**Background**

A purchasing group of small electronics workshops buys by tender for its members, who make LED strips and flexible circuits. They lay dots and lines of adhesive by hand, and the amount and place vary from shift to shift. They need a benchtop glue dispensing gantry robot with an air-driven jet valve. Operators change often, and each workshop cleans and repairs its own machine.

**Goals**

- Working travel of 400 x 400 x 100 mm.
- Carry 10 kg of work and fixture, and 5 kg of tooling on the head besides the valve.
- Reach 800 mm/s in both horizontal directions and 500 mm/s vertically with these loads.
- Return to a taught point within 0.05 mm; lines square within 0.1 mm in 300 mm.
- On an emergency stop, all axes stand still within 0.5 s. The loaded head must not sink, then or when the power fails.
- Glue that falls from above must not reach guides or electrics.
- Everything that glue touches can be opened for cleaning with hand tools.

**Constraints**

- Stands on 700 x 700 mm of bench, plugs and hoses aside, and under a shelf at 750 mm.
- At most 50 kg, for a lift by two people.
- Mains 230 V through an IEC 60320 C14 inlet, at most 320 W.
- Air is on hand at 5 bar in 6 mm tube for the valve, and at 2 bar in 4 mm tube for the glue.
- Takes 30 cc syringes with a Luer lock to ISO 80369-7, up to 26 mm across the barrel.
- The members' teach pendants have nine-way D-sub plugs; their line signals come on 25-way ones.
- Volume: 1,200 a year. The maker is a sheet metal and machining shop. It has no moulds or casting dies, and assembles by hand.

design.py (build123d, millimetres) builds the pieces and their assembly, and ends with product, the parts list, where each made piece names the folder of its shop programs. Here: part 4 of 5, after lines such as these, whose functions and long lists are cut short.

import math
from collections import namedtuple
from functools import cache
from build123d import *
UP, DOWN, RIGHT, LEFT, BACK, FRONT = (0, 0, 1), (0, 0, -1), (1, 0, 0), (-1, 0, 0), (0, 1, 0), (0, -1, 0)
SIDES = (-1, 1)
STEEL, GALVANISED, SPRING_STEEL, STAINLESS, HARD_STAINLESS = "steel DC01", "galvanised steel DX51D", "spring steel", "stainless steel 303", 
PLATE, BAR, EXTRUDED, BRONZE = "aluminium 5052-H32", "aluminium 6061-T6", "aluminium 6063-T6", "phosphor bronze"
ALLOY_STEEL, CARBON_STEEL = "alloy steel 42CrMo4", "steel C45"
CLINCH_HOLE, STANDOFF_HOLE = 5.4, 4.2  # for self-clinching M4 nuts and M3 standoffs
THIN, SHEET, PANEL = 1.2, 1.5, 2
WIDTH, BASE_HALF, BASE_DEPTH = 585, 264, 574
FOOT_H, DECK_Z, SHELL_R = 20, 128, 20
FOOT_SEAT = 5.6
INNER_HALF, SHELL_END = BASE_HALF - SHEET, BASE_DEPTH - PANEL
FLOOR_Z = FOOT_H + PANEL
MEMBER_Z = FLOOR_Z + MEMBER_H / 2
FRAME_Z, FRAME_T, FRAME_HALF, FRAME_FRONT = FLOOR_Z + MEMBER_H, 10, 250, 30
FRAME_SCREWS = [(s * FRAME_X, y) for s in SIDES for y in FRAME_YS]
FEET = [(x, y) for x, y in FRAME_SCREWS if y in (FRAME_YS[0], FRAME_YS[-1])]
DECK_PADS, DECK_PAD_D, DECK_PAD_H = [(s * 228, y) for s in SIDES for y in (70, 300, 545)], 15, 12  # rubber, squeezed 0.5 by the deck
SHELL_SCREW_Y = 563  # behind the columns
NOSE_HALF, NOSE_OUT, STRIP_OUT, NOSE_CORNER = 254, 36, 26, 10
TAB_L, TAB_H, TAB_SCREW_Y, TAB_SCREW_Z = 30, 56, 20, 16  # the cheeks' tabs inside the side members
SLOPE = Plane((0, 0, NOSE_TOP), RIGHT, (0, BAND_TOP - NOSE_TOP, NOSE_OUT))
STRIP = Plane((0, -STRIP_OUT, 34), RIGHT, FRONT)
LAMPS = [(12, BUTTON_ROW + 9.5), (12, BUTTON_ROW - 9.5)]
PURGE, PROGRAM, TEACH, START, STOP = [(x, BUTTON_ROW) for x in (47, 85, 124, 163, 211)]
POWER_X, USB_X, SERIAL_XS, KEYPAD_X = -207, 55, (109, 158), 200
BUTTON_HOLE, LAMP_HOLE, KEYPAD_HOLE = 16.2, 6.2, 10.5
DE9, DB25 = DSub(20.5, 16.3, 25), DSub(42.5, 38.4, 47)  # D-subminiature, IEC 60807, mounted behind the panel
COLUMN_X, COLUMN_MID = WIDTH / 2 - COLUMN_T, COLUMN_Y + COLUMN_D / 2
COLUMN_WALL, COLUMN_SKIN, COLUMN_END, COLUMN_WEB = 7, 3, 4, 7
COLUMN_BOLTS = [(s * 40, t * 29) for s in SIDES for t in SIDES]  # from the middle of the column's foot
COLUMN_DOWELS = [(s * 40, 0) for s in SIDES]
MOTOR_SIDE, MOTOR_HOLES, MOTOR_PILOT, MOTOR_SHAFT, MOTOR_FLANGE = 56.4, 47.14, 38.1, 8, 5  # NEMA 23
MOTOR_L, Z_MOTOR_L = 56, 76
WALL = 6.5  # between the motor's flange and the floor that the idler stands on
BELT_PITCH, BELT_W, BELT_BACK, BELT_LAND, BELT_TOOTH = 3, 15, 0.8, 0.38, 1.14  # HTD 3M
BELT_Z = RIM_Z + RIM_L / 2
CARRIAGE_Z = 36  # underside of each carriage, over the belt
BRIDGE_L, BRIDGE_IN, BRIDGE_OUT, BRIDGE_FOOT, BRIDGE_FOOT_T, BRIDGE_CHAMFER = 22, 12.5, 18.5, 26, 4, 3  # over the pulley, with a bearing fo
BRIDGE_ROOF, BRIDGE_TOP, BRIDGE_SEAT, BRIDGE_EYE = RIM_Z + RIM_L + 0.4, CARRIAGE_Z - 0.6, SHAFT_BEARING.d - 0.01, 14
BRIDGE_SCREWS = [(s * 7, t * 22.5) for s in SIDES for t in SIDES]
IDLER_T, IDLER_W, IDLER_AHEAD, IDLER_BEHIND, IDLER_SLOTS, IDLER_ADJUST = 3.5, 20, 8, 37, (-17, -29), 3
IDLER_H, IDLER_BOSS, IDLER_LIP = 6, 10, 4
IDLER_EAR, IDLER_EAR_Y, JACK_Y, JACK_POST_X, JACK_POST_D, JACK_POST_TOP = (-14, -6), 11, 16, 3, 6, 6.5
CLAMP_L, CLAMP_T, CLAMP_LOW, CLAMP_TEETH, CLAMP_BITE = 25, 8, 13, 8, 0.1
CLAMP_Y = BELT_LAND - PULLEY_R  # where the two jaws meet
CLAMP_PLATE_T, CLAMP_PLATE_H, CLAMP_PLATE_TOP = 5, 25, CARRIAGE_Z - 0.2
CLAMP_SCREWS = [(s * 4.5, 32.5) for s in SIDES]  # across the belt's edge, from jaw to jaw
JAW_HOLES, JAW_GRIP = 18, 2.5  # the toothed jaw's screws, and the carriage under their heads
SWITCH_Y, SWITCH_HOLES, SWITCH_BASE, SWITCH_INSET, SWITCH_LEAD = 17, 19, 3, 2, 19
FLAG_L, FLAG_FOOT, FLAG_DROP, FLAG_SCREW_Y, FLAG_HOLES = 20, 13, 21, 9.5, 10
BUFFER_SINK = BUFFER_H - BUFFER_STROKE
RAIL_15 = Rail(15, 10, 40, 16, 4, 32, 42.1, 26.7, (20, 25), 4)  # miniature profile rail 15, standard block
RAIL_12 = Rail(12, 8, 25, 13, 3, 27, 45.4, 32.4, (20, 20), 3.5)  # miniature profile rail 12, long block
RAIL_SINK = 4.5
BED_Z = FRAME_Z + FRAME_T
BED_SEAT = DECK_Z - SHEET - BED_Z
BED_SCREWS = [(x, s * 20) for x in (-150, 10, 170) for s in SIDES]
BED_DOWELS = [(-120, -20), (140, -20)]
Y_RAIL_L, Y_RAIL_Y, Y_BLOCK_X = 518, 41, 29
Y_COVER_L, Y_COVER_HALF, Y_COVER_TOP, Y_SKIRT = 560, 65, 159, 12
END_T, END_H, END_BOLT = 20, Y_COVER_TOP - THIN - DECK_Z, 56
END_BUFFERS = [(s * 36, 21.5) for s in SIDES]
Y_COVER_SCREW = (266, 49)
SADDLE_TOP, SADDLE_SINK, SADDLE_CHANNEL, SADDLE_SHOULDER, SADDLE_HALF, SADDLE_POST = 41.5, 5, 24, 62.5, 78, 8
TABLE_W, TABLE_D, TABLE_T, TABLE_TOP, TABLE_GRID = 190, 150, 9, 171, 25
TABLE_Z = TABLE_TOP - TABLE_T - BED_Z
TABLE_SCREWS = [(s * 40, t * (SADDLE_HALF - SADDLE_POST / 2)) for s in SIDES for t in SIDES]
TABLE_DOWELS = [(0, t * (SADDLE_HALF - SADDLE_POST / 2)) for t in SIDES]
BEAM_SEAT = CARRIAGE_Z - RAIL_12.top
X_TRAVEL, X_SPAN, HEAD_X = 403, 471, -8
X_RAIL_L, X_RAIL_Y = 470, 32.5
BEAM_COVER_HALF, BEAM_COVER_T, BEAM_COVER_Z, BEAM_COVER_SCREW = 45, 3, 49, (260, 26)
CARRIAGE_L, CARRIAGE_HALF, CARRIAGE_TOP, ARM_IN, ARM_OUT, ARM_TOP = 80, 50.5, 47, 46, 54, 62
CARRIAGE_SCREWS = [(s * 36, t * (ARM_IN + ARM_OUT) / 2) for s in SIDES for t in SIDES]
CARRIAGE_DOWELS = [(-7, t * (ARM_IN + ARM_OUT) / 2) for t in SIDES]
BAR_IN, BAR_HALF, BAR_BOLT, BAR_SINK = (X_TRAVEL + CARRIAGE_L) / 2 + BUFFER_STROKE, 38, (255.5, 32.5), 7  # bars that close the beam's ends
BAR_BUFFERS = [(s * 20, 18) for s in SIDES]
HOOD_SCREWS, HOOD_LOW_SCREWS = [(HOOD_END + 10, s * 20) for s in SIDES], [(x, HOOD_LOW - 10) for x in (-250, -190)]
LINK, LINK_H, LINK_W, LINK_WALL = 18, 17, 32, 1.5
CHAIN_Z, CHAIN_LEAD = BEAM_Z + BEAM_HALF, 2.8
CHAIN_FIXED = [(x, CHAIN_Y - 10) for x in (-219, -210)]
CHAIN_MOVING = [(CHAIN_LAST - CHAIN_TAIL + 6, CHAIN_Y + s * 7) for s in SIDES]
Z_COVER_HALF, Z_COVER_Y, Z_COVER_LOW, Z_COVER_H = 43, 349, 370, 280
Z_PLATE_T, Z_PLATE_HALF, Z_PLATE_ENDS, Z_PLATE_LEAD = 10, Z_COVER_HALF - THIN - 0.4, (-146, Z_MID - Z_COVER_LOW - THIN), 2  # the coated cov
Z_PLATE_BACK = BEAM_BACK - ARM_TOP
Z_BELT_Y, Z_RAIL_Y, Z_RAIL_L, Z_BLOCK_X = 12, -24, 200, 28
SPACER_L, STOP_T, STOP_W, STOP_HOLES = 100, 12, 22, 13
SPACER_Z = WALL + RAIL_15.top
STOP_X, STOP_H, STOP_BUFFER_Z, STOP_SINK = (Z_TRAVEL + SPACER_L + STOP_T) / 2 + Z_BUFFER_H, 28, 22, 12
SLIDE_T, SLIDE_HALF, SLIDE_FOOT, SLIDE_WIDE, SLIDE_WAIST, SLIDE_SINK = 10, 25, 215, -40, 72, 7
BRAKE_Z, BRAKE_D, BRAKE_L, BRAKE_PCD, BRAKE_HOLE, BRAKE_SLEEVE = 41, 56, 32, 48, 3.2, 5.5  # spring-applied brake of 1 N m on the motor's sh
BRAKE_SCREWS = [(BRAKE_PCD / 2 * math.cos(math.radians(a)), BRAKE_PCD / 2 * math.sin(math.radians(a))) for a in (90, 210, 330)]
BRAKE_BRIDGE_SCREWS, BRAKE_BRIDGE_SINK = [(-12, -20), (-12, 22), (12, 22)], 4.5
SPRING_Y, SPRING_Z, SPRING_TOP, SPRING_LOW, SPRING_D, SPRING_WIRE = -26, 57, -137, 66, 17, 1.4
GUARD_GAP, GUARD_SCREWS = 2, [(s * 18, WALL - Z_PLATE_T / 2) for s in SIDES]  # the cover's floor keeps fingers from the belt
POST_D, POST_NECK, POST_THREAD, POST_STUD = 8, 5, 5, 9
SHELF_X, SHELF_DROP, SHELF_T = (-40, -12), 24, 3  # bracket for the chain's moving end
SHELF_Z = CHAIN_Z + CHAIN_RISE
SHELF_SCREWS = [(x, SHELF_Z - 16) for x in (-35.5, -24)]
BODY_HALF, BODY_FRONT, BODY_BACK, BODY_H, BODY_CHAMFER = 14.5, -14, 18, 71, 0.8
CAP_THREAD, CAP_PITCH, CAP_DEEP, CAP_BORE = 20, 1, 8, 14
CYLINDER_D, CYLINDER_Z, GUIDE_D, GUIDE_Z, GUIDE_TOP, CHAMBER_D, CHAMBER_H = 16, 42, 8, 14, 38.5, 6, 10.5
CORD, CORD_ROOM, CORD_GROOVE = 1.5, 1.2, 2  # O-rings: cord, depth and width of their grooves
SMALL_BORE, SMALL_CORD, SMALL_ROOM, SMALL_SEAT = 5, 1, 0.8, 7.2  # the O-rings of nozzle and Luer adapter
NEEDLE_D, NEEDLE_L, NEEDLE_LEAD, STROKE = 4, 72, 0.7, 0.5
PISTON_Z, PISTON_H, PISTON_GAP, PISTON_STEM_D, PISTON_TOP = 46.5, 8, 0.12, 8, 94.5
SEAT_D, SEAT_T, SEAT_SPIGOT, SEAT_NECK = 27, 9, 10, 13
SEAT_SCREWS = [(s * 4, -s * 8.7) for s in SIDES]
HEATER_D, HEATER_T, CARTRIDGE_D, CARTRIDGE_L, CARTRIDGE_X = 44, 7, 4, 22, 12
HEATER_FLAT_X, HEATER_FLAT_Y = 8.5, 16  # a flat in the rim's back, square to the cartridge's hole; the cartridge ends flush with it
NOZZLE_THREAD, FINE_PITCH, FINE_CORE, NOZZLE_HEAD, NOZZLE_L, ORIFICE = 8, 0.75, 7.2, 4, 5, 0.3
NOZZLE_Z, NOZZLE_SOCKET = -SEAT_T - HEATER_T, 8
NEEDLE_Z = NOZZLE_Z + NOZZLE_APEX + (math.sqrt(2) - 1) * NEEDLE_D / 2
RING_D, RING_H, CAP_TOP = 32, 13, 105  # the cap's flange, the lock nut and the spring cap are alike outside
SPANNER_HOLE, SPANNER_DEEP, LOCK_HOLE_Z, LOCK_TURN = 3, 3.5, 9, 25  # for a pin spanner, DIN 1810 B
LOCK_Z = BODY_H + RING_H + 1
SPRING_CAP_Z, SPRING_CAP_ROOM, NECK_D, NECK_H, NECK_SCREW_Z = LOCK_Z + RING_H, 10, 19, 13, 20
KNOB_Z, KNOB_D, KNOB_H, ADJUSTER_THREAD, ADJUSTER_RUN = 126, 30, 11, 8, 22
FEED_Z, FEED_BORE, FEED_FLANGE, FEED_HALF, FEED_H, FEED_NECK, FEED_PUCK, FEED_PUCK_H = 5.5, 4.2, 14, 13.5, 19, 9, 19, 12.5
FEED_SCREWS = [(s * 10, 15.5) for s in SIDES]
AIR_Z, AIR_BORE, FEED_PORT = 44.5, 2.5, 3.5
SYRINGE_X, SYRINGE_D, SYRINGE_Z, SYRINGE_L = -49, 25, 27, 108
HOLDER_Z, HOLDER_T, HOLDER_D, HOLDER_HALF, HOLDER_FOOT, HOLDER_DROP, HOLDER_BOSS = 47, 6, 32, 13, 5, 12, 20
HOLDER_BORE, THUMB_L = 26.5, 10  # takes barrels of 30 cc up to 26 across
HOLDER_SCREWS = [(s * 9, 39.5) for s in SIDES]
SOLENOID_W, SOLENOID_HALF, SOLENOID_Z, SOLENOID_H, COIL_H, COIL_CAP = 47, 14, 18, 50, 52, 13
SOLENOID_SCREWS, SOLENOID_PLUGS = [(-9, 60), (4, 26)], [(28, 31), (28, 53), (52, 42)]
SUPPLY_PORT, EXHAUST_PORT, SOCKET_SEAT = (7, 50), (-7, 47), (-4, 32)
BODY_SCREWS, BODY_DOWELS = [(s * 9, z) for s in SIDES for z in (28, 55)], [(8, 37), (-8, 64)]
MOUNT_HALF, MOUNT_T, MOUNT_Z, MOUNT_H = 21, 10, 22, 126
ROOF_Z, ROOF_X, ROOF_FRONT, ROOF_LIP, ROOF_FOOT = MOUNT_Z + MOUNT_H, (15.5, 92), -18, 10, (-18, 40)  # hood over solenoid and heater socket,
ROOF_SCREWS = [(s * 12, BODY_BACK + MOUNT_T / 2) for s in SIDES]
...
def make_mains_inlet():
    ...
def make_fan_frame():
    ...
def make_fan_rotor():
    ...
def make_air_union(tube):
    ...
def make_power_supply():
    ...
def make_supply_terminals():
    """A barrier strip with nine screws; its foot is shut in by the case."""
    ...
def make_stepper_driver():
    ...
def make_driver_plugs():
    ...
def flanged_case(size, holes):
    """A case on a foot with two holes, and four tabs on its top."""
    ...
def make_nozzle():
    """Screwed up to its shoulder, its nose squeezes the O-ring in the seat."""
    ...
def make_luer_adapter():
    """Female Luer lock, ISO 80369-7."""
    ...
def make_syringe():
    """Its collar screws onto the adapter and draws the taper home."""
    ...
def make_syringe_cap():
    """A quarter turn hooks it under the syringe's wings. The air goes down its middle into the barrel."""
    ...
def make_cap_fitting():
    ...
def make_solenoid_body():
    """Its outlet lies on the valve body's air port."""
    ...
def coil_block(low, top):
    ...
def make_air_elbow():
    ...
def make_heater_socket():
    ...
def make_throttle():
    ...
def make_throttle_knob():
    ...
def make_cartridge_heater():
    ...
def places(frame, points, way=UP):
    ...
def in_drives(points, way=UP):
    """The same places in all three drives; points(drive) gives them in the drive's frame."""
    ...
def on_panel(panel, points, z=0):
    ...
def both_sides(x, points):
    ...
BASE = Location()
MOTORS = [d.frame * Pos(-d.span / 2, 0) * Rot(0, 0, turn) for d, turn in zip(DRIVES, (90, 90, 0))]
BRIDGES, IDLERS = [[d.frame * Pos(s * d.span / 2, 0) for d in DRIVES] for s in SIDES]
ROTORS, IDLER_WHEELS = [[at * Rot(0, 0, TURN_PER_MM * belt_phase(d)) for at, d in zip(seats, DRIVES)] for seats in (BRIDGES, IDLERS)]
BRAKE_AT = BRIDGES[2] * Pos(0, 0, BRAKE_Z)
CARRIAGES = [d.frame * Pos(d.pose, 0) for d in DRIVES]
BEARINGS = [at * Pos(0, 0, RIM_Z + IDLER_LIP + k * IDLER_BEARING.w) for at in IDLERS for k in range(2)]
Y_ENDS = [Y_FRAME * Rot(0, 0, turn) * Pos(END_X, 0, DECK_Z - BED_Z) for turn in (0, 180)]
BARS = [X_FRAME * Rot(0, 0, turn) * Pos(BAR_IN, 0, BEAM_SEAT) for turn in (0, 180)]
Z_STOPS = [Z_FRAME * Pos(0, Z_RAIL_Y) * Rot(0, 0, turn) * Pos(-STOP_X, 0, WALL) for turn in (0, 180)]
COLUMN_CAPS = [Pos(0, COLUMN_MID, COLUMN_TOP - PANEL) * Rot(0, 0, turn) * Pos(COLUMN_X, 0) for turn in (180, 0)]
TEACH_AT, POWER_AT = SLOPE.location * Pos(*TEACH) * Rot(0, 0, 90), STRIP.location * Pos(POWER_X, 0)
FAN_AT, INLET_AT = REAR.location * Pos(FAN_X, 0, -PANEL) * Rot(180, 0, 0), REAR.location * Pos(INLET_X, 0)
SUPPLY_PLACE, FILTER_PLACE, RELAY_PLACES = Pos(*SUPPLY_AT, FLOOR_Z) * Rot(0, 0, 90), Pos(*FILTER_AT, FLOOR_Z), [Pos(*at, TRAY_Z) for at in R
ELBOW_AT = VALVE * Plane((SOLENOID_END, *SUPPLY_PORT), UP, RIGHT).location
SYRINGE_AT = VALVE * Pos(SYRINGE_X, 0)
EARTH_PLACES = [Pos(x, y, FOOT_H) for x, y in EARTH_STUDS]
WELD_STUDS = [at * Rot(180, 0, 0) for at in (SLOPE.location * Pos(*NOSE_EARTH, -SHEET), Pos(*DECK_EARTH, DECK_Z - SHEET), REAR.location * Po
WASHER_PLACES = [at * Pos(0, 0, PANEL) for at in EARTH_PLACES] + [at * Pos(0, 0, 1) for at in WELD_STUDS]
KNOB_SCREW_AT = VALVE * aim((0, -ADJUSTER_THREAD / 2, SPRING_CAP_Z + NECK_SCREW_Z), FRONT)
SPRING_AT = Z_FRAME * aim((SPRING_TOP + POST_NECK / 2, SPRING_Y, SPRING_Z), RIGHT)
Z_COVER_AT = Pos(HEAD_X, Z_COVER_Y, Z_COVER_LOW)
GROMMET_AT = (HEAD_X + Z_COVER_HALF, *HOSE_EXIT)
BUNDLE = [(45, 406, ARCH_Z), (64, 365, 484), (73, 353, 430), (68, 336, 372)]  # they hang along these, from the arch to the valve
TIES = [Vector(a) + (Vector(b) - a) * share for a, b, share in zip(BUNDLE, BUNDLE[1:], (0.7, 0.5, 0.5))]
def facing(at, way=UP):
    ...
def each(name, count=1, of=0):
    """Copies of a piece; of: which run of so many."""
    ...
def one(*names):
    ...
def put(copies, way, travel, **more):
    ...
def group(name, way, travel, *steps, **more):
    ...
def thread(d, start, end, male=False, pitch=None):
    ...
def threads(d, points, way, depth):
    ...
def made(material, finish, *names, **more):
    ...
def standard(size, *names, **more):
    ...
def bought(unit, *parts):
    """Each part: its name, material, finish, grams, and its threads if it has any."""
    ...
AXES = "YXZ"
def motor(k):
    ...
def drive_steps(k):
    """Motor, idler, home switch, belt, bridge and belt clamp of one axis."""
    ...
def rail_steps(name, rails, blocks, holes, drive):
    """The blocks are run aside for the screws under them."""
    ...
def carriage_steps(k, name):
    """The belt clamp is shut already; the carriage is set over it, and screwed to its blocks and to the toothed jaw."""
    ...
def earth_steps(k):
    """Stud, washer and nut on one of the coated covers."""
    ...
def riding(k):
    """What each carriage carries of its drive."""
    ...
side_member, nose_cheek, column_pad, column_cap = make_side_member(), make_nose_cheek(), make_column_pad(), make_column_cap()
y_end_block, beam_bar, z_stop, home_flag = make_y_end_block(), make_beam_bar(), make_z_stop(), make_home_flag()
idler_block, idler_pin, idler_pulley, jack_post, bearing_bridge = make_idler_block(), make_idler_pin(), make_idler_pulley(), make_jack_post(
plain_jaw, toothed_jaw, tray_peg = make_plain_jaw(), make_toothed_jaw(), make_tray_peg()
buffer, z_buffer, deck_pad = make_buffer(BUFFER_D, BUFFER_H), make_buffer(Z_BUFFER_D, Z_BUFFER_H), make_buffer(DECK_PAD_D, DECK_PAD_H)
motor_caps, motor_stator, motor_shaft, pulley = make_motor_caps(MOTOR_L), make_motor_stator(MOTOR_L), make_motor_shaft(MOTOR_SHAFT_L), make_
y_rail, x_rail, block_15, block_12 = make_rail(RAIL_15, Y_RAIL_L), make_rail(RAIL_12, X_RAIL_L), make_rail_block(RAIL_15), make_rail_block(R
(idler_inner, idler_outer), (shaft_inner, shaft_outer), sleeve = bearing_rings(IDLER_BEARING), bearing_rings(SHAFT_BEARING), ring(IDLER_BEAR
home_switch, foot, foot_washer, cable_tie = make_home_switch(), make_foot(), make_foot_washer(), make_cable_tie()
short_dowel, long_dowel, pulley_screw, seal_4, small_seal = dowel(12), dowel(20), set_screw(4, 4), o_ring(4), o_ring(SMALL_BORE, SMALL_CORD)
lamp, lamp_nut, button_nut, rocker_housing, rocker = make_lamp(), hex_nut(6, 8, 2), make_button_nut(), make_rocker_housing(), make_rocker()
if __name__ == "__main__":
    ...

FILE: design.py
    serial_shell, serial_insert, jack_screw, union_nut = make_dsub_shell(DE9), make_dsub_insert(DE9, 9), make_jack_screw(), hex_nut(12, 14, 4)
    stepper_driver, driver_plugs, clinch_nut, standoff = make_stepper_driver(), make_driver_plugs(), make_clinch_nut(), ring(3, STANDOFF_HOLE, BOARD_Z - TRAY_Z + PANEL)
    nut_3, nut_4, inlet_screw = hex_nut(3, 5.5, 2.4), hex_nut(4, 7, 3.2), sunk_screw(3, 10)
    earth_stud, weld_stud, washer_4, stop_relay = make_earth_stud(), make_weld_stud(), ring(4.3, 9, 0.8), flanged_case(RELAY_SIZE, RELAY_HOLES)

    assembly = Compound(children=[
        Pos(0, 0, FRAME_Z) * make_frame_plate(),  # Frame plate-1
        *[Pos(0, 0, MEMBER_Z) * Rot(0, turn, 0) * Pos(INNER_HALF, 0) * side_member for turn in (180, 0)],  # Side member

        *[at * cap_screw(6, 20) for at in places(BASE, at_z(BED_Z, FRAME_SCREWS))],  # Frame screw
        *[Pos(x, y, BED_Z) * deck_pad for x, y in DECK_PADS],  # Deck pad
        make_shell(),  # Shell-1
        *[at * button_screw(4, 8) for at in both_sides(BASE_HALF, [(SHELL_SCREW_Y, MEMBER_Z)])],  # Shell screw
        make_front_wall(),  # Front wall-1
        make_nose(),  # Nose-1
        *[Pos(s * (NOSE_HALF - SHEET / 2), 0) * nose_cheek for s in SIDES],  # Nose cheek
        *[aim((s * (NOSE_HALF - SHEET), TAB_SCREW_Y, MEMBER_Z + t * TAB_SCREW_Z), (-s, 0, 0)) * button_screw(4, 8) for s in SIDES for t in SIDES],  # Nose screw
        *[at * lamp for at in on_panel(SLOPE, LAMPS)],  # Lamp
        *[at * lamp_nut for at in on_panel(SLOPE, LAMPS, -SHEET - 2)],  # Lamp nut
        SLOPE.location * Pos(*PURGE) * make_purge_body(),  # Purge button-1
        SLOPE.location * Pos(*PURGE) * make_purge_cap(),  # Purge cap-1
        SLOPE.location * Pos(*START) * make_start_body(),  # Start button-1
        SLOPE.location * Pos(*START) * make_start_cap(),  # Start cap-1
        SLOPE.location * Pos(*STOP) * ring(BUTTON_HOLE, STOP_DISC, STOP_DISC_T),  # Stop disc-1
        SLOPE.location * Pos(*STOP, STOP_DISC_T) * make_stop_body(),  # Emergency stop-1
        SLOPE.location * Pos(*STOP, STOP_DISC_T) * make_stop_head(),  # Emergency stop head-1
        *[at * button_nut for at in on_panel(SLOPE, (PURGE, START, STOP), -SHEET - 4)],  # Button nut
        SLOPE.location * Pos(*PROGRAM) * make_program_switch(),  # Program switch-1
        TEACH_AT * rocker_housing,  # Teach switch-1
        TEACH_AT * rocker,  # Teach rocker-1
        POWER_AT * rocker_housing,  # Power switch-1
        POWER_AT * rocker,  # Power rocker-1
        STRIP.location * Pos(USB_X, 0) * make_usb_socket(),  # USB socket-1
        STRIP.location * Pos(KEYPAD_X, 0) * make_keypad_socket(),  # Keypad socket-1
        *[at * button_screw(3, 6) for at in on_panel(STRIP, SOCKET_SCREWS)],  # Socket screw
        *[at * serial_shell for at in on_panel(STRIP, [(x, 0) for x in SERIAL_XS], -SHEET)],  # Serial socket
        *[at * serial_insert for at in on_panel(STRIP, [(x, 0) for x in SERIAL_XS], -SHEET)],  # Serial insert
        *[at * jack_screw for at in on_panel(STRIP, JACK_SCREWS) + on_panel(REAR, pair(DB25.pitch, IO_X))],  # Socket post

        REAR.location * make_rear_panel(),  # Rear panel-1
        *[at * button_screw(4, 10) for at in on_panel(REAR, REAR_SCREWS)],  # Rear screw
        INLET_AT * make_mains_inlet(),  # Mains inlet-1
        *[at * inlet_screw for at in on_panel(REAR, pair(INLET_HOLES, INLET_X), 3)],  # Inlet screw
        *[at * nut_3 for at in on_panel(REAR, pair(INLET_HOLES, INLET_X), -PANEL - 2.4)],  # Inlet nut
        FAN_AT * make_fan_frame(),  # Fan frame-1
        FAN_AT * make_fan_rotor(),  # Fan rotor-1
        *[at * button_screw(4, 12) for at in on_panel(REAR, corners(FAN_HOLES, FAN_HOLES, FAN_X))],  # Fan screw
        *[at * nut_4 for at in on_panel(REAR, corners(FAN_HOLES, FAN_HOLES, FAN_X), -PANEL - FAN_FLANGE - 3.2)],  # Fan nut
        REAR.location * Pos(IO_X, 0, -PANEL) * make_dsub_shell(DB25),  # IO socket-1
        REAR.location * Pos(IO_X, 0, -PANEL) * make_dsub_insert(DB25, 25),  # IO insert-1
        REAR.location * Pos(*AIR_INLETS[0]) * make_air_union(6),  # Valve air union-1
        REAR.location * Pos(*AIR_INLETS[1]) * make_air_union(4),  # Glue air union-1
        *[at * union_nut for at in on_panel(REAR, AIR_INLETS, -PANEL - 4)],  # Union nut

        Pos(0, 0, FOOT_H) * make_bottom_panel(),  # Bottom panel-1
        make_electrics_tray(),  # Electrics tray-1
        *[Pos(x, y, FOOT_H) * tray_peg for x, y in TRAY_PEGS],  # Tray peg
        *[at * clinch_nut for at in places(BASE, at_z(FOOT_H, FILTER_NUTS) + at_z(TRAY_Z - PANEL, TRAY_NUTS), DOWN) + places(BASE, at_y(SHELL_END - PANEL, TRAY_SCREWS), FRONT)],  # Clinch nut
        *[Pos(x, y, TRAY_Z - PANEL) * standoff for x, y in STANDOFFS],  # Standoff
        *[at * earth_stud for at in EARTH_PLACES],  # Earth stud
        *[at * weld_stud for at in WELD_STUDS],  # Weld stud
        *[at * washer_4 for at in WASHER_PLACES],  # Earth washer
        *[at * Pos(0, 0, 0.8) * nut_4 for at in WASHER_PLACES],  # Earth nut
        SUPPLY_PLACE * make_power_supply(),  # Power supply-1
        SUPPLY_PLACE * make_supply_terminals(),  # Supply terminals-1
        *[at * button_screw(4, 5) for at in places(BASE, at_z(FOOT_H, SUPPLY_SCREWS), DOWN)],  # Supply screw
        *[Pos(x, y, TRAY_Z) * stepper_driver for x, y in DRIVERS],  # Stepper driver
        *[Pos(x, y, TRAY_Z) * driver_plugs for x, y in DRIVERS],  # Driver plugs
        FILTER_PLACE * flanged_case(FILTER_SIZE, FILTER_HOLES),  # Mains filter-1
        *[at * stop_relay for at in RELAY_PLACES],  # Stop relay
        *[Pos(x, y, z + DRIVER_FOOT) * button_screw(4, 8) for x, y, z in at_z(FLOOR_Z, FILTER_NUTS) + at_z(TRAY_Z, TRAY_NUTS)],  # Unit screw
        Pos(*BOARD_AT, BOARD_Z) * make_motion_board(),  # Motion board-1
        *[Pos(x, y, BOARD_Z + BOARD_T) * button_screw(3, 6) for x, y in STANDOFFS],  # Board screw
        *[at * button_screw(6, 10) for at in places(BASE, at_z(FOOT_H, [p for p in FRAME_SCREWS if p not in FEET]), DOWN)],  # Bottom screw
        *[Pos(x, y, FOOT_H) * foot for x, y in FEET],  # Foot
        *[Pos(x, y, FOOT_H) * foot_washer for x, y in FEET],  # Foot washer
        *[at * cap_screw(6, 16) for at in places(BASE, at_z(FOOT_H - FOOT_SEAT, FEET), DOWN)],  # Foot screw

        *[Pos(x, COLUMN_MID, MEMBER_Z) * column_pad for x in (-COLUMN_X, INNER_HALF)],  # Column pad
        Pos(-COLUMN_X, COLUMN_MID, FOOT_H) * make_left_column(),  # Left column-1
        Pos(COLUMN_X, COLUMN_MID, FOOT_H) * make_right_column(),  # Right column-1
        *[at * long_dowel for at in both_sides(NOSE_HALF, [(COLUMN_MID + y, MEMBER_Z + z) for y, z in COLUMN_DOWELS])],  # Column dowel
        *[at * cap_screw(6, 20) for at in both_sides(COLUMN_X + COLUMN_WALL, [(COLUMN_MID + y, MEMBER_Z + z) for y, z in COLUMN_BOLTS])],  # Column bolt
        *[at * cap_screw(5, 20) for at in both_sides(COLUMN_X + COLUMN_WALL, [(COLUMN_MID + y, FOOT_H + z) for y, z in BEAM_BOLTS])],  # Beam bolt
        *[at * short_dowel for at in both_sides(COLUMN_X - 6, [(COLUMN_MID + y, FOOT_H + z) for y, z in BEAM_PINS])],  # Beam dowel
        *[at * column_cap for at in COLUMN_CAPS],  # Column cap
        *[at * Pos(x, y, PANEL) * button_screw(3, 8) for at in COLUMN_CAPS for x, y in CAP_SCREWS],  # Column cap screw

        *[at * motor_caps for at in MOTORS[:2]],  # Motor caps
        *[at * motor_stator for at in MOTORS[:2]],  # Motor stator
        *[at * motor_shaft for at in ROTORS[:2]],  # Motor shaft
        MOTORS[2] * make_motor_caps(Z_MOTOR_L),  # Z motor caps-1
        MOTORS[2] * make_motor_stator(Z_MOTOR_L),  # Z motor stator-1
        ROTORS[2] * make_z_motor_shaft(),  # Z motor shaft-1
        *[at * cap_screw(4, 10) for at in in_drives(lambda d: at_z(-MOTOR_FLANGE, corners(MOTOR_HOLES, MOTOR_HOLES, -d.span / 2)), DOWN)],  # Motor screw
        *[at * pulley for at in ROTORS],  # Pulley
        *[at * aim((r * x, r * y, PULLEY_SCREW_Z), (x, y, 0)) * pulley_screw for at in ROTORS for r, x, y in ((MOTOR_FLAT + 4, 0, 1), (MOTOR_SHAFT / 2 + 4, 1, 0))],  # Pulley screw
        *[at * bearing_bridge for at in BRIDGES[:2]],  # Bearing bridge
        *[at * Pos(x, y, WALL + BRIDGE_FOOT_T) * cap_screw(3, 10) for at in BRIDGES[:2] for x, y in BRIDGE_SCREWS],  # Bridge screw
        BRIDGES[2] * make_brake_bridge(),  # Brake bridge-1
        *[BRIDGES[2] * Pos(x, y, BRAKE_Z - BRAKE_BRIDGE_SINK) * cap_screw(3, 35) for x, y in BRAKE_BRIDGE_SCREWS],  # Brake bridge screw
        *[at * Pos(0, 0, BRIDGE_ROOF) * shaft_inner for at in BRIDGES],  # Shaft bearing inner
        *[at * Pos(0, 0, BRIDGE_ROOF) * shaft_outer for at in BRIDGES],  # Shaft bearing outer
        ROTORS[2] * KEYWAY.location * make_parallel_key_key(),  # Brake key-1
        BRAKE_AT * make_brake_body(),  # Brake body-1
        BRAKE_AT * make_brake_plate(),  # Brake plate-1
        ROTORS[2] * Pos(0, 0, BRAKE_Z) * make_brake_rotor(),  # Brake rotor-1
        *[BRAKE_AT * Pos(x, y, BRAKE_L) * cap_screw(3, 40) for x, y in BRAKE_SCREWS],  # Brake screw
        *[at * Pos(0, 0, WALL) * idler_block for at in IDLERS],  # Idler block
        *[at * Pos(0, 0, WALL + IDLER_H) * idler_pin for at in IDLERS],  # Idler pin
        *[at * Pos(0, 0, WALL + IDLER_H) * sleeve for at in IDLERS],  # Idler sleeve
        *[at * idler_inner for at in BEARINGS],  # Idler bearing inner
        *[at * idler_outer for at in BEARINGS],  # Idler bearing outer
        *[at * idler_pulley for at in IDLER_WHEELS],  # Idler pulley
        *[at * Pos(x, 0, WALL + IDLER_T) * button_screw(4, 10) for at in IDLERS for x in IDLER_SLOTS],  # Idler screw
        *[at * Pos(JACK_POST_X, JACK_Y, WALL) * jack_post for at in IDLERS],  # Jack post
        *[at * aim((IDLER_EAR[0], JACK_Y, WALL + IDLER_H / 2), LEFT) * cap_screw(3, 20) for at in IDLERS],  # Jack screw
        Y_DRIVE.frame * Pos(0, 0, BELT_Z) * make_belt(Y_DRIVE),  # Y belt-1
        X_DRIVE.frame * Pos(0, 0, BELT_Z) * make_belt(X_DRIVE),  # X belt-1
        Z_DRIVE.frame * Pos(0, 0, BELT_Z) * make_belt(Z_DRIVE),  # Z belt-1
        *[at * Pos(0, CLAMP_Y) * plain_jaw for at in CARRIAGES],  # Plain jaw
        *[at * Pos(0, CLAMP_Y) * toothed_jaw for at in CARRIAGES],  # Toothed jaw
        *[at * aim(p, FRONT) * cap_screw(3, 12) for at in CARRIAGES for p in at_y(CLAMP_Y - CLAMP_PLATE_T, CLAMP_SCREWS)],  # Clamp screw
        *[at * Pos(x, y, CARRIAGE_Z + JAW_GRIP) * cap_screw(3, 8) for at in CARRIAGES for x, y in pair(JAW_HOLES, 0, CLAMP_Y + CLAMP_T / 2)],  # Jaw screw
        *[at * Pos(0, 0, CARRIAGE_Z) * home_flag for at in CARRIAGES],  # Home flag
        *[at * aim((x, y, CARRIAGE_Z - THIN), DOWN) * button_screw(3, 6) for at in CARRIAGES for x, y in pair(FLAG_HOLES, 0, FLAG_SCREW_Y)],  # Flag screw
        *[d.frame * Pos(switch_x(d), SWITCH_Y, WALL) * home_switch for d in DRIVES],  # Home switch
        *[at * cap_screw(3, 8) for at in in_drives(lambda d: at_z(WALL + SWITCH_BASE, pair(SWITCH_HOLES, switch_x(d), SWITCH_Y)))],  # Switch screw
        *[at * aim(p, LEFT) * buffer for at in Y_ENDS for p in at_x(BUFFER_SINK - END_T / 2, END_BUFFERS)],  # Buffer
        *[at * aim(p, LEFT) * buffer for at in BARS for p in at_x(BUFFER_SINK, BAR_BUFFERS)],  # Buffer
        *[at * aim((STOP_T / 2, 0, STOP_BUFFER_Z), RIGHT) * z_buffer for at in Z_STOPS],  # Z buffer

        Y_FRAME * make_y_bed(),  # Y bed-1
        *[at * short_dowel for at in places(Y_FRAME, at_z(-6, BED_DOWELS))],  # Bed dowel
        *[at * cap_screw(5, 16) for at in places(Y_FRAME, at_z(WALL, BED_SCREWS))],  # Bed screw
        *[Y_FRAME * Pos(0, s * Y_RAIL_Y, BED_SEAT) * y_rail for s in SIDES],  # Y rail
        *[at * cap_screw(3, 12) for at in places(Y_FRAME, at_z(BED_SEAT + RAIL_15.h - RAIL_SINK, Y_RAIL_HOLES))],  # Y rail screw
        *[TABLE_FRAME * Pos(x, y, BED_SEAT) * block_15 for x, y in Y_BLOCKS],  # Y block
        TABLE_FRAME * make_y_saddle(),  # Y saddle-1
        *[at * cap_screw(3, 12) for at in places(TABLE_FRAME, at_z(SADDLE_TOP - SADDLE_SINK, block_holes(RAIL_15, Y_BLOCKS)))],  # Y block screw
        *[at * y_end_block for at in Y_ENDS],  # Y end block
        *[at * Pos(0, s * END_BOLT, END_H - 9) * cap_screw(4, 30) for at in Y_ENDS for s in SIDES],  # End block screw
        Y_FRAME * Pos(0, 0, Y_COVER_TOP - BED_Z) * make_y_cover(),  # Y cover-1
        *[at * button_screw(3, 6) for at in places(Y_FRAME, at_z(Y_COVER_TOP - BED_Z, corners(2 * Y_COVER_SCREW[0], 2 * Y_COVER_SCREW[1])))],  # Y cover screw
        TABLE_FRAME * Pos(0, 0, TABLE_Z) * make_table(),  # Table-1
        *[at * short_dowel for at in places(TABLE_FRAME, at_z(TABLE_Z - 6, TABLE_DOWELS))],  # Table dowel
        *[at * cap_screw(4, 12) for at in places(TABLE_FRAME, at_z(TABLE_Z + TABLE_T - 4.5, TABLE_SCREWS))],  # Table screw

        X_FRAME * make_beam(),  # Beam-1
        *[X_FRAME * Pos(0, s * X_RAIL_Y, BEAM_SEAT) * x_rail for s in SIDES],  # X rail
        *[at * cap_screw(3, 8) for at in places(X_FRAME, at_z(BEAM_SEAT + RAIL_12.h - RAIL_SINK, X_RAIL_HOLES))],  # X rail screw
        *[CARRIAGE_FRAME * Pos(x, y, BEAM_SEAT) * block_12 for x, y in X_BLOCKS],  # X block
        CARRIAGE_FRAME * make_x_carriage(),  # X carriage-1
        *[at * cap_screw(3, 10) for at in places(CARRIAGE_FRAME, at_z(CARRIAGE_TOP - 4, block_holes(RAIL_12, X_BLOCKS)))],  # X block screw
        *[at * beam_bar for at in BARS],  # Beam bar
        *[at * cap_screw(4, 25) for at in places(X_FRAME, at_z(BEAM_COVER_Z - BAR_SINK, corners(2 * BAR_BOLT[0], 2 * BAR_BOLT[1])))],  # Bar screw
        X_FRAME * Pos(0, 0, BEAM_COVER_Z) * make_beam_cover(),  # Beam cover-1
        *[at * button_screw(3, 8) for at in places(X_FRAME, at_z(BEAM_COVER_Z + BEAM_COVER_T, corners(2 * BEAM_COVER_SCREW[0], 2 * BEAM_COVER_SCREW[1])))],  # Beam cover screw
        X_FRAME * make_motor_hood(),  # Motor hood-1
        *[at * button_screw(3, 6) for at in places(X_FRAME, at_z(-THIN, HOOD_SCREWS + HOOD_LOW_SCREWS), DOWN)],  # Hood screw
        make_cable_chain(),  # Cable chain-1
        *[at * button_screw(3, 6) for at in places(BASE, at_z(CHAIN_Z + LINK_WALL, CHAIN_FIXED))],  # Chain screw
        *[at * button_screw(3, 5) for at in places(BASE, at_z(SHELF_Z + LINK_WALL, CHAIN_MOVING))],  # Chain end screw

        Z_FRAME * make_z_plate(),  # Z plate-1
        *[at * short_dowel for at in places(CARRIAGE_FRAME, at_z(ARM_TOP - 6, CARRIAGE_DOWELS))],  # Carriage dowel
        *[at * cap_screw(4, 12) for at in places(Z_FRAME, at_z(WALL - 5, on_z_plate(CARRIAGE_SCREWS)))],  # Carriage screw
        Pos(HEAD_X, Z_PLATE_BACK, SHELF_Z) * make_chain_bracket(),  # Chain bracket-1
        *[aim((HEAD_X + x, Z_PLATE_BACK + SHELF_T, z), BACK) * button_screw(3, 8) for x, z in SHELF_SCREWS],  # Bracket screw
        Z_FRAME * Pos(0, Z_RAIL_Y, WALL) * make_rail(RAIL_15, Z_RAIL_L),  # Z rail-1
        *[at * cap_screw(3, 12) for at in places(Z_FRAME, at_z(WALL + RAIL_15.h - RAIL_SINK, Z_RAIL_HOLES))],  # Z rail screw
        *[SLIDE_FRAME * Pos(x, y, WALL) * block_15 for x, y in Z_BLOCKS],  # Z block
        *[at * z_stop for at in Z_STOPS],  # Z stop
        *[at * cap_screw(3, 20) for at in places(Z_FRAME, at_z(WALL + STOP_H - STOP_SINK, STOP_SCREWS))],  # Stop screw
        SLIDE_FRAME * Pos(0, Z_RAIL_Y, SPACER_Z) * make_z_spacer(),  # Z spacer-1
        SLIDE_FRAME * make_z_slide(),  # Z slide-1
        *[at * cap_screw(3, 20) for at in places(SLIDE_FRAME, at_z(CARRIAGE_Z + SLIDE_T - SLIDE_SINK, block_holes(RAIL_15, Z_BLOCKS)))],  # Z block screw
        Z_FRAME * Pos(SPRING_TOP, SPRING_Y, WALL) * make_upper_post(),  # Upper post-1
        SLIDE_FRAME * Pos(SPRING_LOW, SPRING_Y, CARRIAGE_Z + SLIDE_T) * make_lower_post(),  # Lower post-1
        SPRING_AT * make_balance_spring(),  # Balance spring-1
        Z_FRAME * make_z_guard(),  # Z guard-1
        *[at * button_screw(3, 6) for at in places(Z_FRAME, at_x(Z_PLATE_ENDS[1] + THIN, GUARD_SCREWS), RIGHT)],  # Guard screw
        Z_COVER_AT * make_z_cover(),  # Z cover-1
        Z_COVER_AT * make_z_cover_lid(),  # Z cover lid-1
        *[Z_COVER_AT * at * button_screw(3, 6) for at in both_sides(Z_COVER_HALF, Z_COVER_HOLES)],  # Z cover screw
        aim(GROMMET_AT, RIGHT) * make_grommet(),  # Grommet-1

        VALVE * make_tool_block(),  # Tool block-1
        *[at * cap_screw(5, 20) for at in places(VALVE, at_y(SLIDE_FACE + SLIDE_T, TOOL_SCREWS), BACK)],  # Tool screw
        VALVE * make_valve_plate(),  # Valve plate-1
        VALVE * make_valve_hood(),  # Valve hood-1
        *[at * button_screw(3, 6) for at in places(VALVE, at_z(ROOF_Z + SHEET, ROOF_SCREWS))],  # Valve hood screw
        *[at * cap_screw(5, 35) for at in places(VALVE, [(0, BODY_BACK + MOUNT_T + 26, z) for z in TOOL_BOLTS], BACK)],  # Tool bolt
        *[at * short_dowel for at in places(VALVE, at_y(BODY_BACK - 6, BODY_DOWELS), BACK)],  # Body dowel
        *[at * short_dowel for at in places(VALVE, at_y(BODY_BACK + MOUNT_T - 6, TOOL_FRONT_DOWELS) + at_y(SLIDE_FACE - 6, TOOL_BACK_DOWELS), BACK)],  # Tool dowel
        VALVE * make_valve_body(),  # Valve body-1
        VALVE * make_fluid_body(),  # Fluid body-1
        *[at * cap_screw(4, 12) for at in places(VALVE, at_y(BODY_BACK + MOUNT_T - 4.5, BODY_SCREWS), BACK)],  # Body screw
        VALVE * make_needle_guide(),  # Needle guide-1
        *[VALVE * Pos(0, 0, z) * seal_4 for z in (GUIDE_Z - CORD_GROOVE / 2, GUIDE_TOP + CORD_GROOVE / 2)],  # Needle seal
        VALVE * Pos(0, 0, NEEDLE_Z + NEEDLE_D / 2) * make_needle(),  # Needle-1
        VALVE * Pos(0, 0, PISTON_Z) * make_piston(),  # Piston-1
        VALVE * Pos(0, 0, PISTON_Z + PISTON_H / 2) * o_ring(13),  # Piston seal-1
        VALVE * Pos(0, 0, PISTON_Z + PISTON_H) * make_valve_spring(),  # Valve spring-1
        VALVE * Pos(0, 0, BODY_H) * make_valve_cap(),  # Valve cap-1
        VALVE * Pos(0, 0, LOCK_Z) * Rot(0, 0, LOCK_TURN) * make_lock_nut(),  # Lock nut-1
        VALVE * Pos(0, 0, SPRING_CAP_Z) * make_spring_cap(),  # Spring cap-1
        VALVE * Pos(0, 0, KNOB_Z) * make_stroke_knob(),  # Stroke knob-1
        KNOB_SCREW_AT * make_knob_screw(),  # Knob screw-1
        KNOB_SCREW_AT * make_brass_tip(),  # Brass tip-1
        VALVE * Pos(0, 0, 1 + CORD_ROOM / 2) * o_ring(7),  # Seat seal-1
        VALVE * make_valve_seat(),  # Valve seat-1
        *[at * cap_screw(3, 35) for at in places(VALVE, at_z(3 - SEAT_T, SEAT_SCREWS), DOWN)],  # Seat screw

        VALVE * Pos(0, 0, NOZZLE_Z + NOZZLE_SOCKET - SMALL_ROOM / 2) * small_seal,  # Nozzle seal-1
        VALVE * Pos(0, 0, NOZZLE_Z) * make_nozzle(),  # Nozzle-1
        VALVE * Pos(0, 0, NOZZLE_Z) * make_heater_block(),  # Heater block-1
        VALVE * aim(Vector(HEATER_SCREW_WAY) * (SEAT_NECK / 2 + 14) + (0, 0, NOZZLE_Z + HEATER_T / 2), HEATER_SCREW_WAY) * set_screw(4, 14),  # Heater screw-1
        VALVE * aim((CARTRIDGE_X, HEATER_FLAT_Y, NOZZLE_Z + HEATER_T / 2), BACK) * make_cartridge_heater(),  # Cartridge heater-1
        VALVE * make_feed_block(),  # Feed block-1
        VALVE * aim((-BODY_HALF - CORD_ROOM / 2, 0, FEED_Z), LEFT) * o_ring(5),  # Feed seal-1
        *[at * cap_screw(3, 20) for at in places(VALVE, at_x(-BODY_HALF - FEED_FLANGE, FEED_SCREWS), LEFT)],  # Feed screw
        VALVE * make_syringe_holder(),  # Syringe holder-1
        *[at * cap_screw(3, 10) for at in places(VALVE, at_x(-BODY_HALF - HOLDER_FOOT, HOLDER_SCREWS), LEFT)],  # Holder screw
        SYRINGE_AT * aim((-SYRINGE_D / 2 - THUMB_L, 0, HOLDER_Z + HOLDER_T / 2), LEFT) * make_thumb_screw(),  # Syringe screw-1
        SYRINGE_AT * Pos(0, 0, FEED_PUCK_H - SMALL_ROOM / 2) * small_seal,  # Luer seal-1
        SYRINGE_AT * make_luer_adapter(),  # Luer adapter-1
        SYRINGE_AT * make_syringe(),  # Syringe-1
        SYRINGE_AT * make_syringe_cap(),  # Syringe cap-1
        SYRINGE_AT * make_cap_fitting(),  # Cap fitting-1
        VALVE * make_solenoid_body(),  # Solenoid valve-1
        VALVE * coil_block(COIL_TOP - COIL_H, COIL_TOP),  # Solenoid coil-1
        VALVE * coil_block(COIL_TOP, COIL_TOP + COIL_CAP),  # Solenoid cap-1
        VALVE * aim((BODY_HALF - CORD_ROOM / 2, 0, AIR_Z), RIGHT) * seal_4,  # Air seal-1
        *[at * cap_screw(3, 45) for at in places(VALVE, at_x(SOLENOID_END - 7, SOLENOID_SCREWS), RIGHT)],  # Solenoid screw
        ELBOW_AT * make_air_elbow(),  # Air elbow-1
        VALVE * aim((SOLENOID_END, *EXHAUST_PORT), RIGHT) * make_throttle(),  # Exhaust throttle-1
        VALVE * aim((SOLENOID_END, *EXHAUST_PORT), RIGHT) * make_throttle_knob(),  # Throttle knob-1
        VALVE * aim((SOLENOID_END, *SOCKET_SEAT), RIGHT) * make_heater_socket(),  # Heater socket-1
        *[aim(at, at - below) * cable_tie for at, below in zip(TIES, BUNDLE[1:])],  # Cable tie
    ])

    WHITE, CHAMPAGNE, BRIGHT, BLACK = "#e9eae8 paint", "#bba996 paint", "aluminium", "black plastic"
    STROKES = [(-d.travel / 2 - d.pose, d.travel / 2 - d.pose) for d in DRIVES]
    RANGES = [[-STROKES[0][1], -STROKES[0][0]], list(STROKES[1]), [-STROKES[2][1], -STROKES[2][0]]]
    cap_thread = dict(d=CAP_THREAD, pitch=CAP_PITCH)
    barrel = thread(BARREL_D, (0, 0, -0.5), (0, 0, -BARREL_L), True, 1)
    m5_stud = thread(5, (0, 0, 0), (0, 0, -4), True)
    union = thread(12, (0, 0, 0), (0, 0, -UNION_DEEP), True, 1)
    block_threads = {rail: threads(3, at_z(rail.top, corners(*rail.holes)), UP, rail.deep) for rail in (RAIL_15, RAIL_12)}

    valve_steps = [
        {"put": one("Valve body")}, put(each("Body dowel", 2), BACK, 15), put(["Needle seal-2"], DOWN, 25), put(one("Needle guide"), DOWN, 25),
        *group("fluid body", DOWN, 15, {"put": one("Fluid body")}, put(one("Needle seal"), UP, 15)), put(one("Seat seal"), DOWN, 30), put(one("Valve seat"), DOWN, 30), put(each("Seat screw", 2), DOWN, 50),
        *group("needle", UP, 110, {"put": one("Piston")}, put(one("Needle"), DOWN, 20), {"put": one("Piston seal"), "in_place": "threaded"}),  # the O-ring is stretched over the piston
        put(one("Valve spring"), UP, 60), put(one("Valve cap"), UP, 60), put(one("Lock nut"), UP, 40), put(one("Spring cap"), UP, 30), put(one("Stroke knob"), UP, 40), put(one("Knob screw", "Brass tip"), FRONT, 20),
        put(one("Nozzle seal"), DOWN, 15), put(one("Nozzle"), DOWN, 15),
        put(one("Heater block"), DOWN, 20), put(one("Heater screw"), HEATER_SCREW_WAY, 25), put(one("Cartridge heater"), BACK, 30),
        *group("feed", LEFT, 30, {"put": one("Feed block")}, put(one("Feed seal"), RIGHT, 10)), put(each("Feed screw", 2), LEFT, 40),
        put(one("Syringe holder"), LEFT, 30), put(each("Holder screw", 2), LEFT, 30), put(one("Luer seal"), UP, 10), put(one("Luer adapter"), UP, 15),
        put(one("Air seal"), RIGHT, 15), put(one("Solenoid valve", "Solenoid coil", "Solenoid cap"), RIGHT, 30), put(each("Solenoid screw", 2), RIGHT, 60),
        put(one("Air elbow"), RIGHT, 15), put(one("Exhaust throttle", "Throttle knob"), RIGHT, 15), put(one("Heater socket"), RIGHT, 15),
        put(one("Valve plate"), BACK, 20), put(each("Body screw", 4), BACK, 25),
        put(one("Valve hood"), UP, 20), put(each("Valve hood screw", 2), UP, 15),
        *group("tool block", BACK, 20, {"put": one("Tool block")}, put(each("Tool dowel", 2), FRONT, 15), put(each("Tool dowel", 2, 1), BACK, 15)), put(each("Tool bolt", 2), BACK, 60),
    ]
    head_steps = [
        put(each("Carriage dowel", 2), FRONT, 20),
        *group("Z plate", FRONT, 40, {"put": one("Z plate")}, put(one("Chain bracket"), BACK, 20), put(each("Bracket screw", 2), BACK, 70)),
        put(each("Carriage screw", 4), FRONT, 30), *rail_steps("Z", 1, Z_BLOCKS, Z_RAIL_HOLES, Z_DRIVE),
        *[step for k in range(2) for step in group(f"Z stop {k + 1}", FRONT, 40, {"put": each("Z stop", 1, k)}, put(each("Z buffer", 1, k), (0, 0, 2 * k - 1), 15))],
        put(each("Stop screw", 4) + one("Upper post"), FRONT, 40), *drive_steps(2),
        put(one("Brake key"), facing(ROTORS[2], BACK), 10), put(one("Brake body", "Brake plate", "Brake rotor"), FRONT, 20), put(each("Brake screw", 3), FRONT, 45),
        put(one("Z spacer"), FRONT, 30), *carriage_steps(2, "Z slide"),
        put(one("Lower post"), FRONT, 20), put(one("Balance spring"), FRONT, 30), put(one("Z guard"), DOWN, 80), put(each("Guard screw", 2), DOWN, 15),
    ]
    column_steps = [[put(copies, way, 40) for copies in (each("Column dowel", 2, k), each("Column pad", 1, k), one(f"{side} column"), each("Column bolt", 4, k))]
                    for k, (way, side) in enumerate(((LEFT, "Left"), (RIGHT, "Right")))]
    nose_steps = [
        {"put": one("Nose")}, *earth_steps(0), put(each("Nose cheek"), LEFT, 20), put(["Nose cheek-2"], RIGHT, 20), put(one("Front wall"), BACK, 50),
        put(each("Lamp", 2) + one("Purge button", "Purge cap", "Start button", "Start cap", "Stop disc", "Program switch", "Teach switch", "Teach rocker"), SLOPE.z_dir, 45),
        put(one("Emergency stop", "Emergency stop head"), SLOPE.z_dir, 45), put(each("Lamp nut", 2) + each("Button nut", 3), -SLOPE.z_dir, 40),
        put(one("Power switch", "Power rocker"), FRONT, 30), put(one("USB socket", "Keypad socket") + each("Serial socket", 2) + each("Serial insert", 2), BACK, 40),
        put(each("Socket screw", 4) + each("Socket post", 4), FRONT, 20),
    ]
    rear_steps = [
        {"put": one("Rear panel")}, *earth_steps(2), put(one("Mains inlet", "Valve air union", "Glue air union"), BACK, 40), put(each("Inlet screw", 2), BACK, 20),
        put(each("Inlet nut", 2) + each("Union nut", 2) + one("IO socket", "IO insert"), FRONT, 40), put(each("Socket post", 2, 2), BACK, 20),
        put(one("Fan frame", "Fan rotor"), FRONT, 20), put(each("Fan nut", 2), RIGHT, 15), put(each("Fan nut", 2, 1), LEFT, 15), put(each("Fan screw", 4), BACK, 20),
    ]
    bottom_inserts = each("Clinch nut", 2) + each("Earth stud", 2) + each("Tray peg", 2)
    tray_inserts, grip_nuts = each("Clinch nut", 2 + len(TRAY_NUTS))[2:] + each("Standoff", len(STANDOFFS)), each("Clinch nut", 4 + len(TRAY_NUTS))[-2:]
    bottom_steps = [
        {"put": one("Bottom panel")}, put(bottom_inserts, DOWN, 20), put(each("Earth washer", 2), UP, 15), put(each("Earth nut", 2), UP, 15),
        put(one("Power supply", "Supply terminals", "Mains filter"), UP, 30), put(each("Supply screw", 4), DOWN, 15), put(each("Unit screw", 2), UP, 50),
    ]
    tray_steps = [
        {"put": one("Electrics tray")}, put(tray_inserts, DOWN, 20), put(grip_nuts, FRONT, 10), put(one("Motion board") + each("Stop relay", len(RELAYS)) + each("Stepper driver", 3) + each("Driver plugs", 3), UP, 30),
        put(each("Unit screw", 2 + len(TRAY_NUTS))[2:] + each("Board screw", len(STANDOFFS)), UP, 50),
    ]

    def named(steps):
        """The copies that these steps put."""
        return [copy for step in steps for copy in (named(step["steps"]) if "group" in step else step["put"]) if not copy.startswith("@")]

    rotors = [[motor(k)[2], *each("Pulley", 1, k), *each("Pulley screw", 2, k), *each("Shaft bearing inner", 1, k), *one("Brake key", "Brake rotor") * (k == 2)] for k in range(3)]
    idlers = [each("Idler pulley", 1, k) + each("Idler bearing outer", 2, k) for k in range(3)]
    needle = one("Needle", "Piston", "Piston seal")
    slide = [copy for copy in named(valve_steps) if copy not in needle] + riding(2) + each("Z block", 2) + each("Z block screw", 8) + each("Tool screw", 4) + each("Cable tie", 3) \
        + one("Z spacer", "Z slide", "Lower post", "Syringe", "Syringe cap", "Cap fitting", "Syringe screw")
    head = [copy for copy in named(head_steps) if copy not in slide + rotors[2] + idlers[2]] + riding(1) + each("X block", 2) + each("X block screw", 8) + each("Z cover screw", 4) \
        + each("Chain end screw", 2) + one("X carriage", "Z cover", "Z cover lid", "Grommet")

    product = {
        "name": "Benchtop glue dispensing gantry robot",
        "yearly": 1200,
        "pieces": {
            **made(STEEL, WHITE, "Shell", "Front wall", "Nose", "Nose cheek", "Rear panel", "Y cover", "Z cover", "Z cover lid", "Motor hood"),
            **made(GALVANISED, "zinc steel", "Bottom panel", "Home flag", "Chain bracket", "Z guard"),
            **made(EXTRUDED, CHAMPAGNE, "Left column", "Right column", "Beam"),
            **made(PLATE, CHAMPAGNE, "Beam cover", "Column cap"),
            **made(EXTRUDED, BRIGHT, "Side member", "Y saddle", "X carriage"),
            **made(EXTRUDED, WHITE, "Y bed"),
            **made(BAR, WHITE, "Y end block"),
            **made(PLATE, BRIGHT, "Column pad", "Electrics tray", "Valve hood"),
            **made(BAR, BRIGHT, "Frame plate", "Table", "Beam bar", "Bearing bridge", "Brake bridge", "Plain jaw", "Toothed jaw", "Z stop", "Z spacer", "Tool block", "Valve plate", "Syringe holder", "Heater block"),
            **made(CARBON_STEEL, "blackened steel", "Idler block"),
            **made(ALLOY_STEEL, "blackened steel", "Idler pin"),
            **made(BAR, BRIGHT, "Z plate", threads=threads(POST_THREAD, [(SPRING_TOP, SPRING_Y, WALL)], UP, Z_PLATE_T)),
            **made(BAR, "#1c1c1e paint", "Z slide", threads=threads(POST_THREAD, [(SPRING_LOW, SPRING_Y, CARRIAGE_Z + SLIDE_T)], UP, SLIDE_T)),
            **made(STAINLESS, "stainless steel", "Upper post", "Lower post", threads=[thread(POST_THREAD, (0, 0, -1.5), (0, 0, -POST_STUD), True)]),
            **made(STAINLESS, "stainless steel", "Jack post", "Fluid body", "Valve seat", "Feed block", "Piston"),
            **made(STAINLESS, "stainless steel", "Valve body", threads=[thread(start=(0, 0, BODY_H), end=(0, 0, BODY_H - CAP_DEEP), **cap_thread)]),
            **made(STAINLESS, "stainless steel", "Valve cap", threads=[thread(start=(0, 0, a), end=(0, 0, b), male=True, **cap_thread) for a, b in ((-2, 1 - CAP_DEEP), (RING_H + 2, CAP_TOP - BODY_H))]),
            **made(STAINLESS, "stainless steel", "Lock nut", threads=[thread(start=(0, 0, 0), end=(0, 0, RING_H), **cap_thread)]),
            **made(STAINLESS, "stainless steel", "Spring cap", threads=[thread(start=(0, 0, 0), end=(0, 0, CAP_DEEP), **cap_thread), thread(ADJUSTER_THREAD, (0, 0, RING_H + NECK_H), (0, 0, SPRING_CAP_ROOM), False, FINE_PITCH)]),
            **made(STAINLESS, "stainless steel", "Stroke knob", threads=[thread(ADJUSTER_THREAD, (0, 0, -2), (0, 0, -ADJUSTER_RUN), True, FINE_PITCH)]),
            **made(HARD_STAINLESS, "ground steel", "Needle"),
            **made(BRONZE, "bronze", "Needle guide"),
            **made(SPRING_STEEL, "steel", "Valve spring", "Balance spring"),
            **made("FR4", "green plastic", "Motion board"),

            **standard("ISO4762 M3x8", "Switch screw", "X rail screw", "Jaw screw"),
            **standard("ISO4762 M3x10", "Bridge screw", "X block screw", "Holder screw"),
            **standard("ISO4762 M3x12", "Y rail screw", "Z rail screw", "Y block screw", "Clamp screw"),
            **standard("ISO4762 M3x20", "Jack screw", "Stop screw", "Z block screw", "Feed screw"),
            **standard("ISO4762 M3x35", "Brake bridge screw", "Seat screw"),
            **standard("ISO4762 M3x40", "Brake screw"),
            **standard("ISO4762 M3x45", "Solenoid screw"),
            **standard("ISO4762 M4x10", "Motor screw"),
            **standard("ISO4762 M4x12", "Table screw", "Carriage screw", "Body screw"),
            **standard("ISO4762 M4x25", "Bar screw"),
            **standard("ISO4762 M4x30", "End block screw"),
            **standard("ISO4762 M5x16", "Bed screw"),
            **standard("ISO4762 M5x20", "Beam bolt", "Tool screw"),
            **standard("ISO4762 M5x35", "Tool bolt"),
            **standard("ISO4762 M6x16", "Foot screw"),
            **standard("ISO4762 M6x20", "Frame screw", "Column bolt"),
            **standard("ISO7380 M3x5", "Chain end screw", finish="nickel"),
            **standard("ISO7380 M3x6", "Socket screw", "Board screw", "Flag screw", "Y cover screw", "Hood screw", "Chain screw", "Z cover screw", "Guard screw", "Valve hood screw", finish="nickel"),
            **standard("ISO7380 M3x8", "Column cap screw", "Beam cover screw", "Bracket screw", finish="nickel"),
            **standard("ISO7380 M4x5", "Supply screw"),
            **standard("ISO7380 M4x8", "Shell screw", "Nose screw", "Unit screw"),
            **standard("ISO7380 M4x10", "Rear screw", "Idler screw"),
            **standard("ISO7380 M4x12", "Fan screw"),
            **standard("ISO7380 M6x10", "Bottom screw"),
            **standard("ISO10642 M3x10", "Inlet screw"),
            **standard("ISO4026 M4x4", "Pulley screw"),
            **standard("ISO4026 M4x14", "Heater screw", finish="blackened steel"),
            **standard("ISO4032 M3", "Inlet nut"),
            **standard("ISO4032 M4", "Fan nut", "Earth nut"),
            **standard("ISO7089 M4", "Earth washer"),
            **standard("ISO2338 4x12", "Bed dowel", "Table dowel", "Beam dowel", "Carriage dowel", "Body dowel", "Tool dowel"),
            **standard("ISO2338 4x20", "Column dowel"),
            **standard("CLINCH M4", "Clinch nut"),
            **standard("STANDOFF M3x10", "Standoff"),
            **standard("STUD M4x12", "Earth stud"),
            **standard("BEARING 686", "Idler bearing inner", "Idler bearing outer"),
            **standard("BEARING 688", "Shaft bearing inner", "Shaft bearing outer"),
            **standard("ORING 4x1.5", "Needle seal", "Air seal", material="rubber FKM"),
            **standard("ORING 5x1", "Nozzle seal", "Luer seal", material="rubber FKM"),
            **standard("ORING 5x1.5", "Feed seal", material="rubber FKM"),
            **standard("ORING 7x1.5", "Seat seal", material="rubber FKM"),
            **standard("ORING 13x1.5", "Piston seal", material="rubber NBR"),

            **bought("NEMA stepper motor 23, 56 x 56, shaft 8 x 35 with a flat, 1.2 N m, 2.8 A", ("Motor caps", "die-cast aluminium", BRIGHT, 106), ("Motor stator", "laminated steel", "black paint", 585), ("Motor shaft", STAINLESS, "ground steel", 15)),
            **bought("NEMA stepper motor 23, 56 x 76, shaft 8 x 54 with a flat and a keyway, 1.9 N m, 2.8 A", ("Z motor caps", "die-cast aluminium", BRIGHT, 106), ("Z motor stator", "laminated steel", "black paint", 935), ("Z motor shaft", STAINLESS, "ground steel", 22)),
            **bought("timing pulley HTD 3M, 20 teeth, 15 mm belt, bore 8", ("Pulley", BAR, BRIGHT, 13, *[thread(4, (8 * x, 8 * y, PULLEY_SCREW_Z), (4 * x, 4 * y, PULLEY_SCREW_Z)) for x, y in ((1, 0), (0, 1))])),
            **bought("idler timing pulley HTD 3M, 20 teeth, 15 mm belt, bored 13 for two ball bearings", ("Idler pulley", BAR, BRIGHT, 7)),
            **bought("spring-applied brake 1 N m, 24 V 9 W, bore 8, with a steel flange, 56 x 32", ("Brake body", "mild steel S235", "zinc steel", 308), ("Brake plate", "mild steel S235", "steel", 51),
                     ("Brake rotor", "steel hub, aluminium disc with linings", "blackened steel", 25)),
            **bought("parallel key DIN6885 A 2 x 2 x 8, steel C45", ("Brake key", CARBON_STEEL, "steel", 0.24)),
            **{name: piece for axis, d in zip(AXES, DRIVES) for name, piece in bought(
                f"timing belt round-tooth 3 mm, 15 wide, endless, {BELT_PITCH * belt_teeth(d)} long, {belt_teeth(d)} teeth", (f"{axis} belt", "rubber", "black rubber", round(0.11 * belt_teeth(d)))).items()},
            **bought(f"profile rail and carriage miniature 15, standard, {Y_RAIL_L} long, 4.61 kN", ("Y rail", "bearing steel", "ground steel", 548), ("Y block", "bearing steel", "steel", 59, *block_threads[RAIL_15])),
            **bought(f"profile rail and carriage miniature 12, long, {X_RAIL_L} long, 3.72 kN", ("X rail", "bearing steel", "ground steel", 305), ("X block", "bearing steel", "steel", 54, *block_threads[RAIL_12])),
            **bought(f"profile rail and carriage miniature 15, standard, {Z_RAIL_L} long, 4.61 kN", ("Z rail", "bearing steel", "ground steel", 212), ("Z block", "bearing steel", "steel", 59, *block_threads[RAIL_15])),
            **bought("bearing spacer sleeve 6 x 8 x 2", ("Idler sleeve", "steel", "steel", 0.3)),
            **bought("slotted optical switch, 5 mm slot, 24 V, NPN", ("Home switch", "PBT", BLACK, 3)),
            **bought("polyurethane rubber buffer 12 x 15, 80 Shore A, one stud M4 x 6", ("Buffer", "rubber", "black rubber", 3, thread(4, (0, 0, 0), (0, 0, -6), True))),
            **bought("polyurethane rubber buffer 12 x 8, 90 Shore A, one stud M4 x 6", ("Z buffer", "rubber", "black rubber", 2, thread(4, (0, 0, 0), (0, 0, -6), True))),
            **bought("rubber buffer 15 x 12, one stud M4 x 6", ("Deck pad", "rubber", "black rubber", 4, thread(4, (0, 0, 0), (0, 0, -6), True))),
            **bought("weld stud M4 x 12, ISO 13918 PT, steel 4.8, copper plated", ("Weld stud", "mild steel S235", "copper", 1.3, thread(4, (0, 0, 2), (0, 0, STUD_L), True))),
            **bought("self-clinching keyhole standoff, 10 high, for a 5.4 hole and 2 mm sheet", ("Tray peg", "steel", "zinc steel", 2)),
            **bought("knurled thumb screw M3 x 10, head 8 x 3", ("Syringe screw", "stainless steel", "stainless steel", 1.7, thread(3, (0, 0, 0), (0, 0, -THUMB_L), True))),
            **bought("set screw with brass tip M3 x 5, socket 1.5", ("Knob screw", "steel", "blackened steel", 0.15, thread(3, (0, 0, 0.7), (0, 0, 5), True)), ("Brass tip", "brass", "brass", 0.02)),
            "Cable chain": {"bought": "cable chain 14 x 29, pitch 18, 26 links, with end brackets", "material": "PA6", "finish": BLACK, "grams": 65, "flexible": True},
            "Cable tie": {"bought": "cable tie 2.5 x 100, nylon, 80 N", "material": "PA6", "finish": "white plastic", "grams": 0.3, "flexible": True},
            **bought("rubber grommet for a 20 mm hole, 20 x 15, 1.5 mm panel", ("Grommet", "rubber", "black rubber", 1.9)),
            **bought("rubber foot 38 x 20, screw hole M6, 36 kg", ("Foot", "rubber", "black rubber", 21), ("Foot washer", "steel", "zinc steel", 1.1)),
            **bought("panel indicator lamp 6 mm, LED, 24 V DC", ("Lamp", "brass", "chrome", 2.5, thread(6, (0, 0, 0), (0, 0, -LAMP_DEEP), True, 0.5))),
            **bought("panel nut M6 x 0.5", ("Lamp nut", "brass", "nickel", 0.4, thread(6, (0, 0, 0), (0, 0, 2), False, 0.5))),
            **bought("push button 16 mm, round, yellow, momentary, 3 A", ("Purge button", "PA6", BLACK, 6, barrel), ("Purge cap", "PC", "#e8b816 plastic", 1.5)),
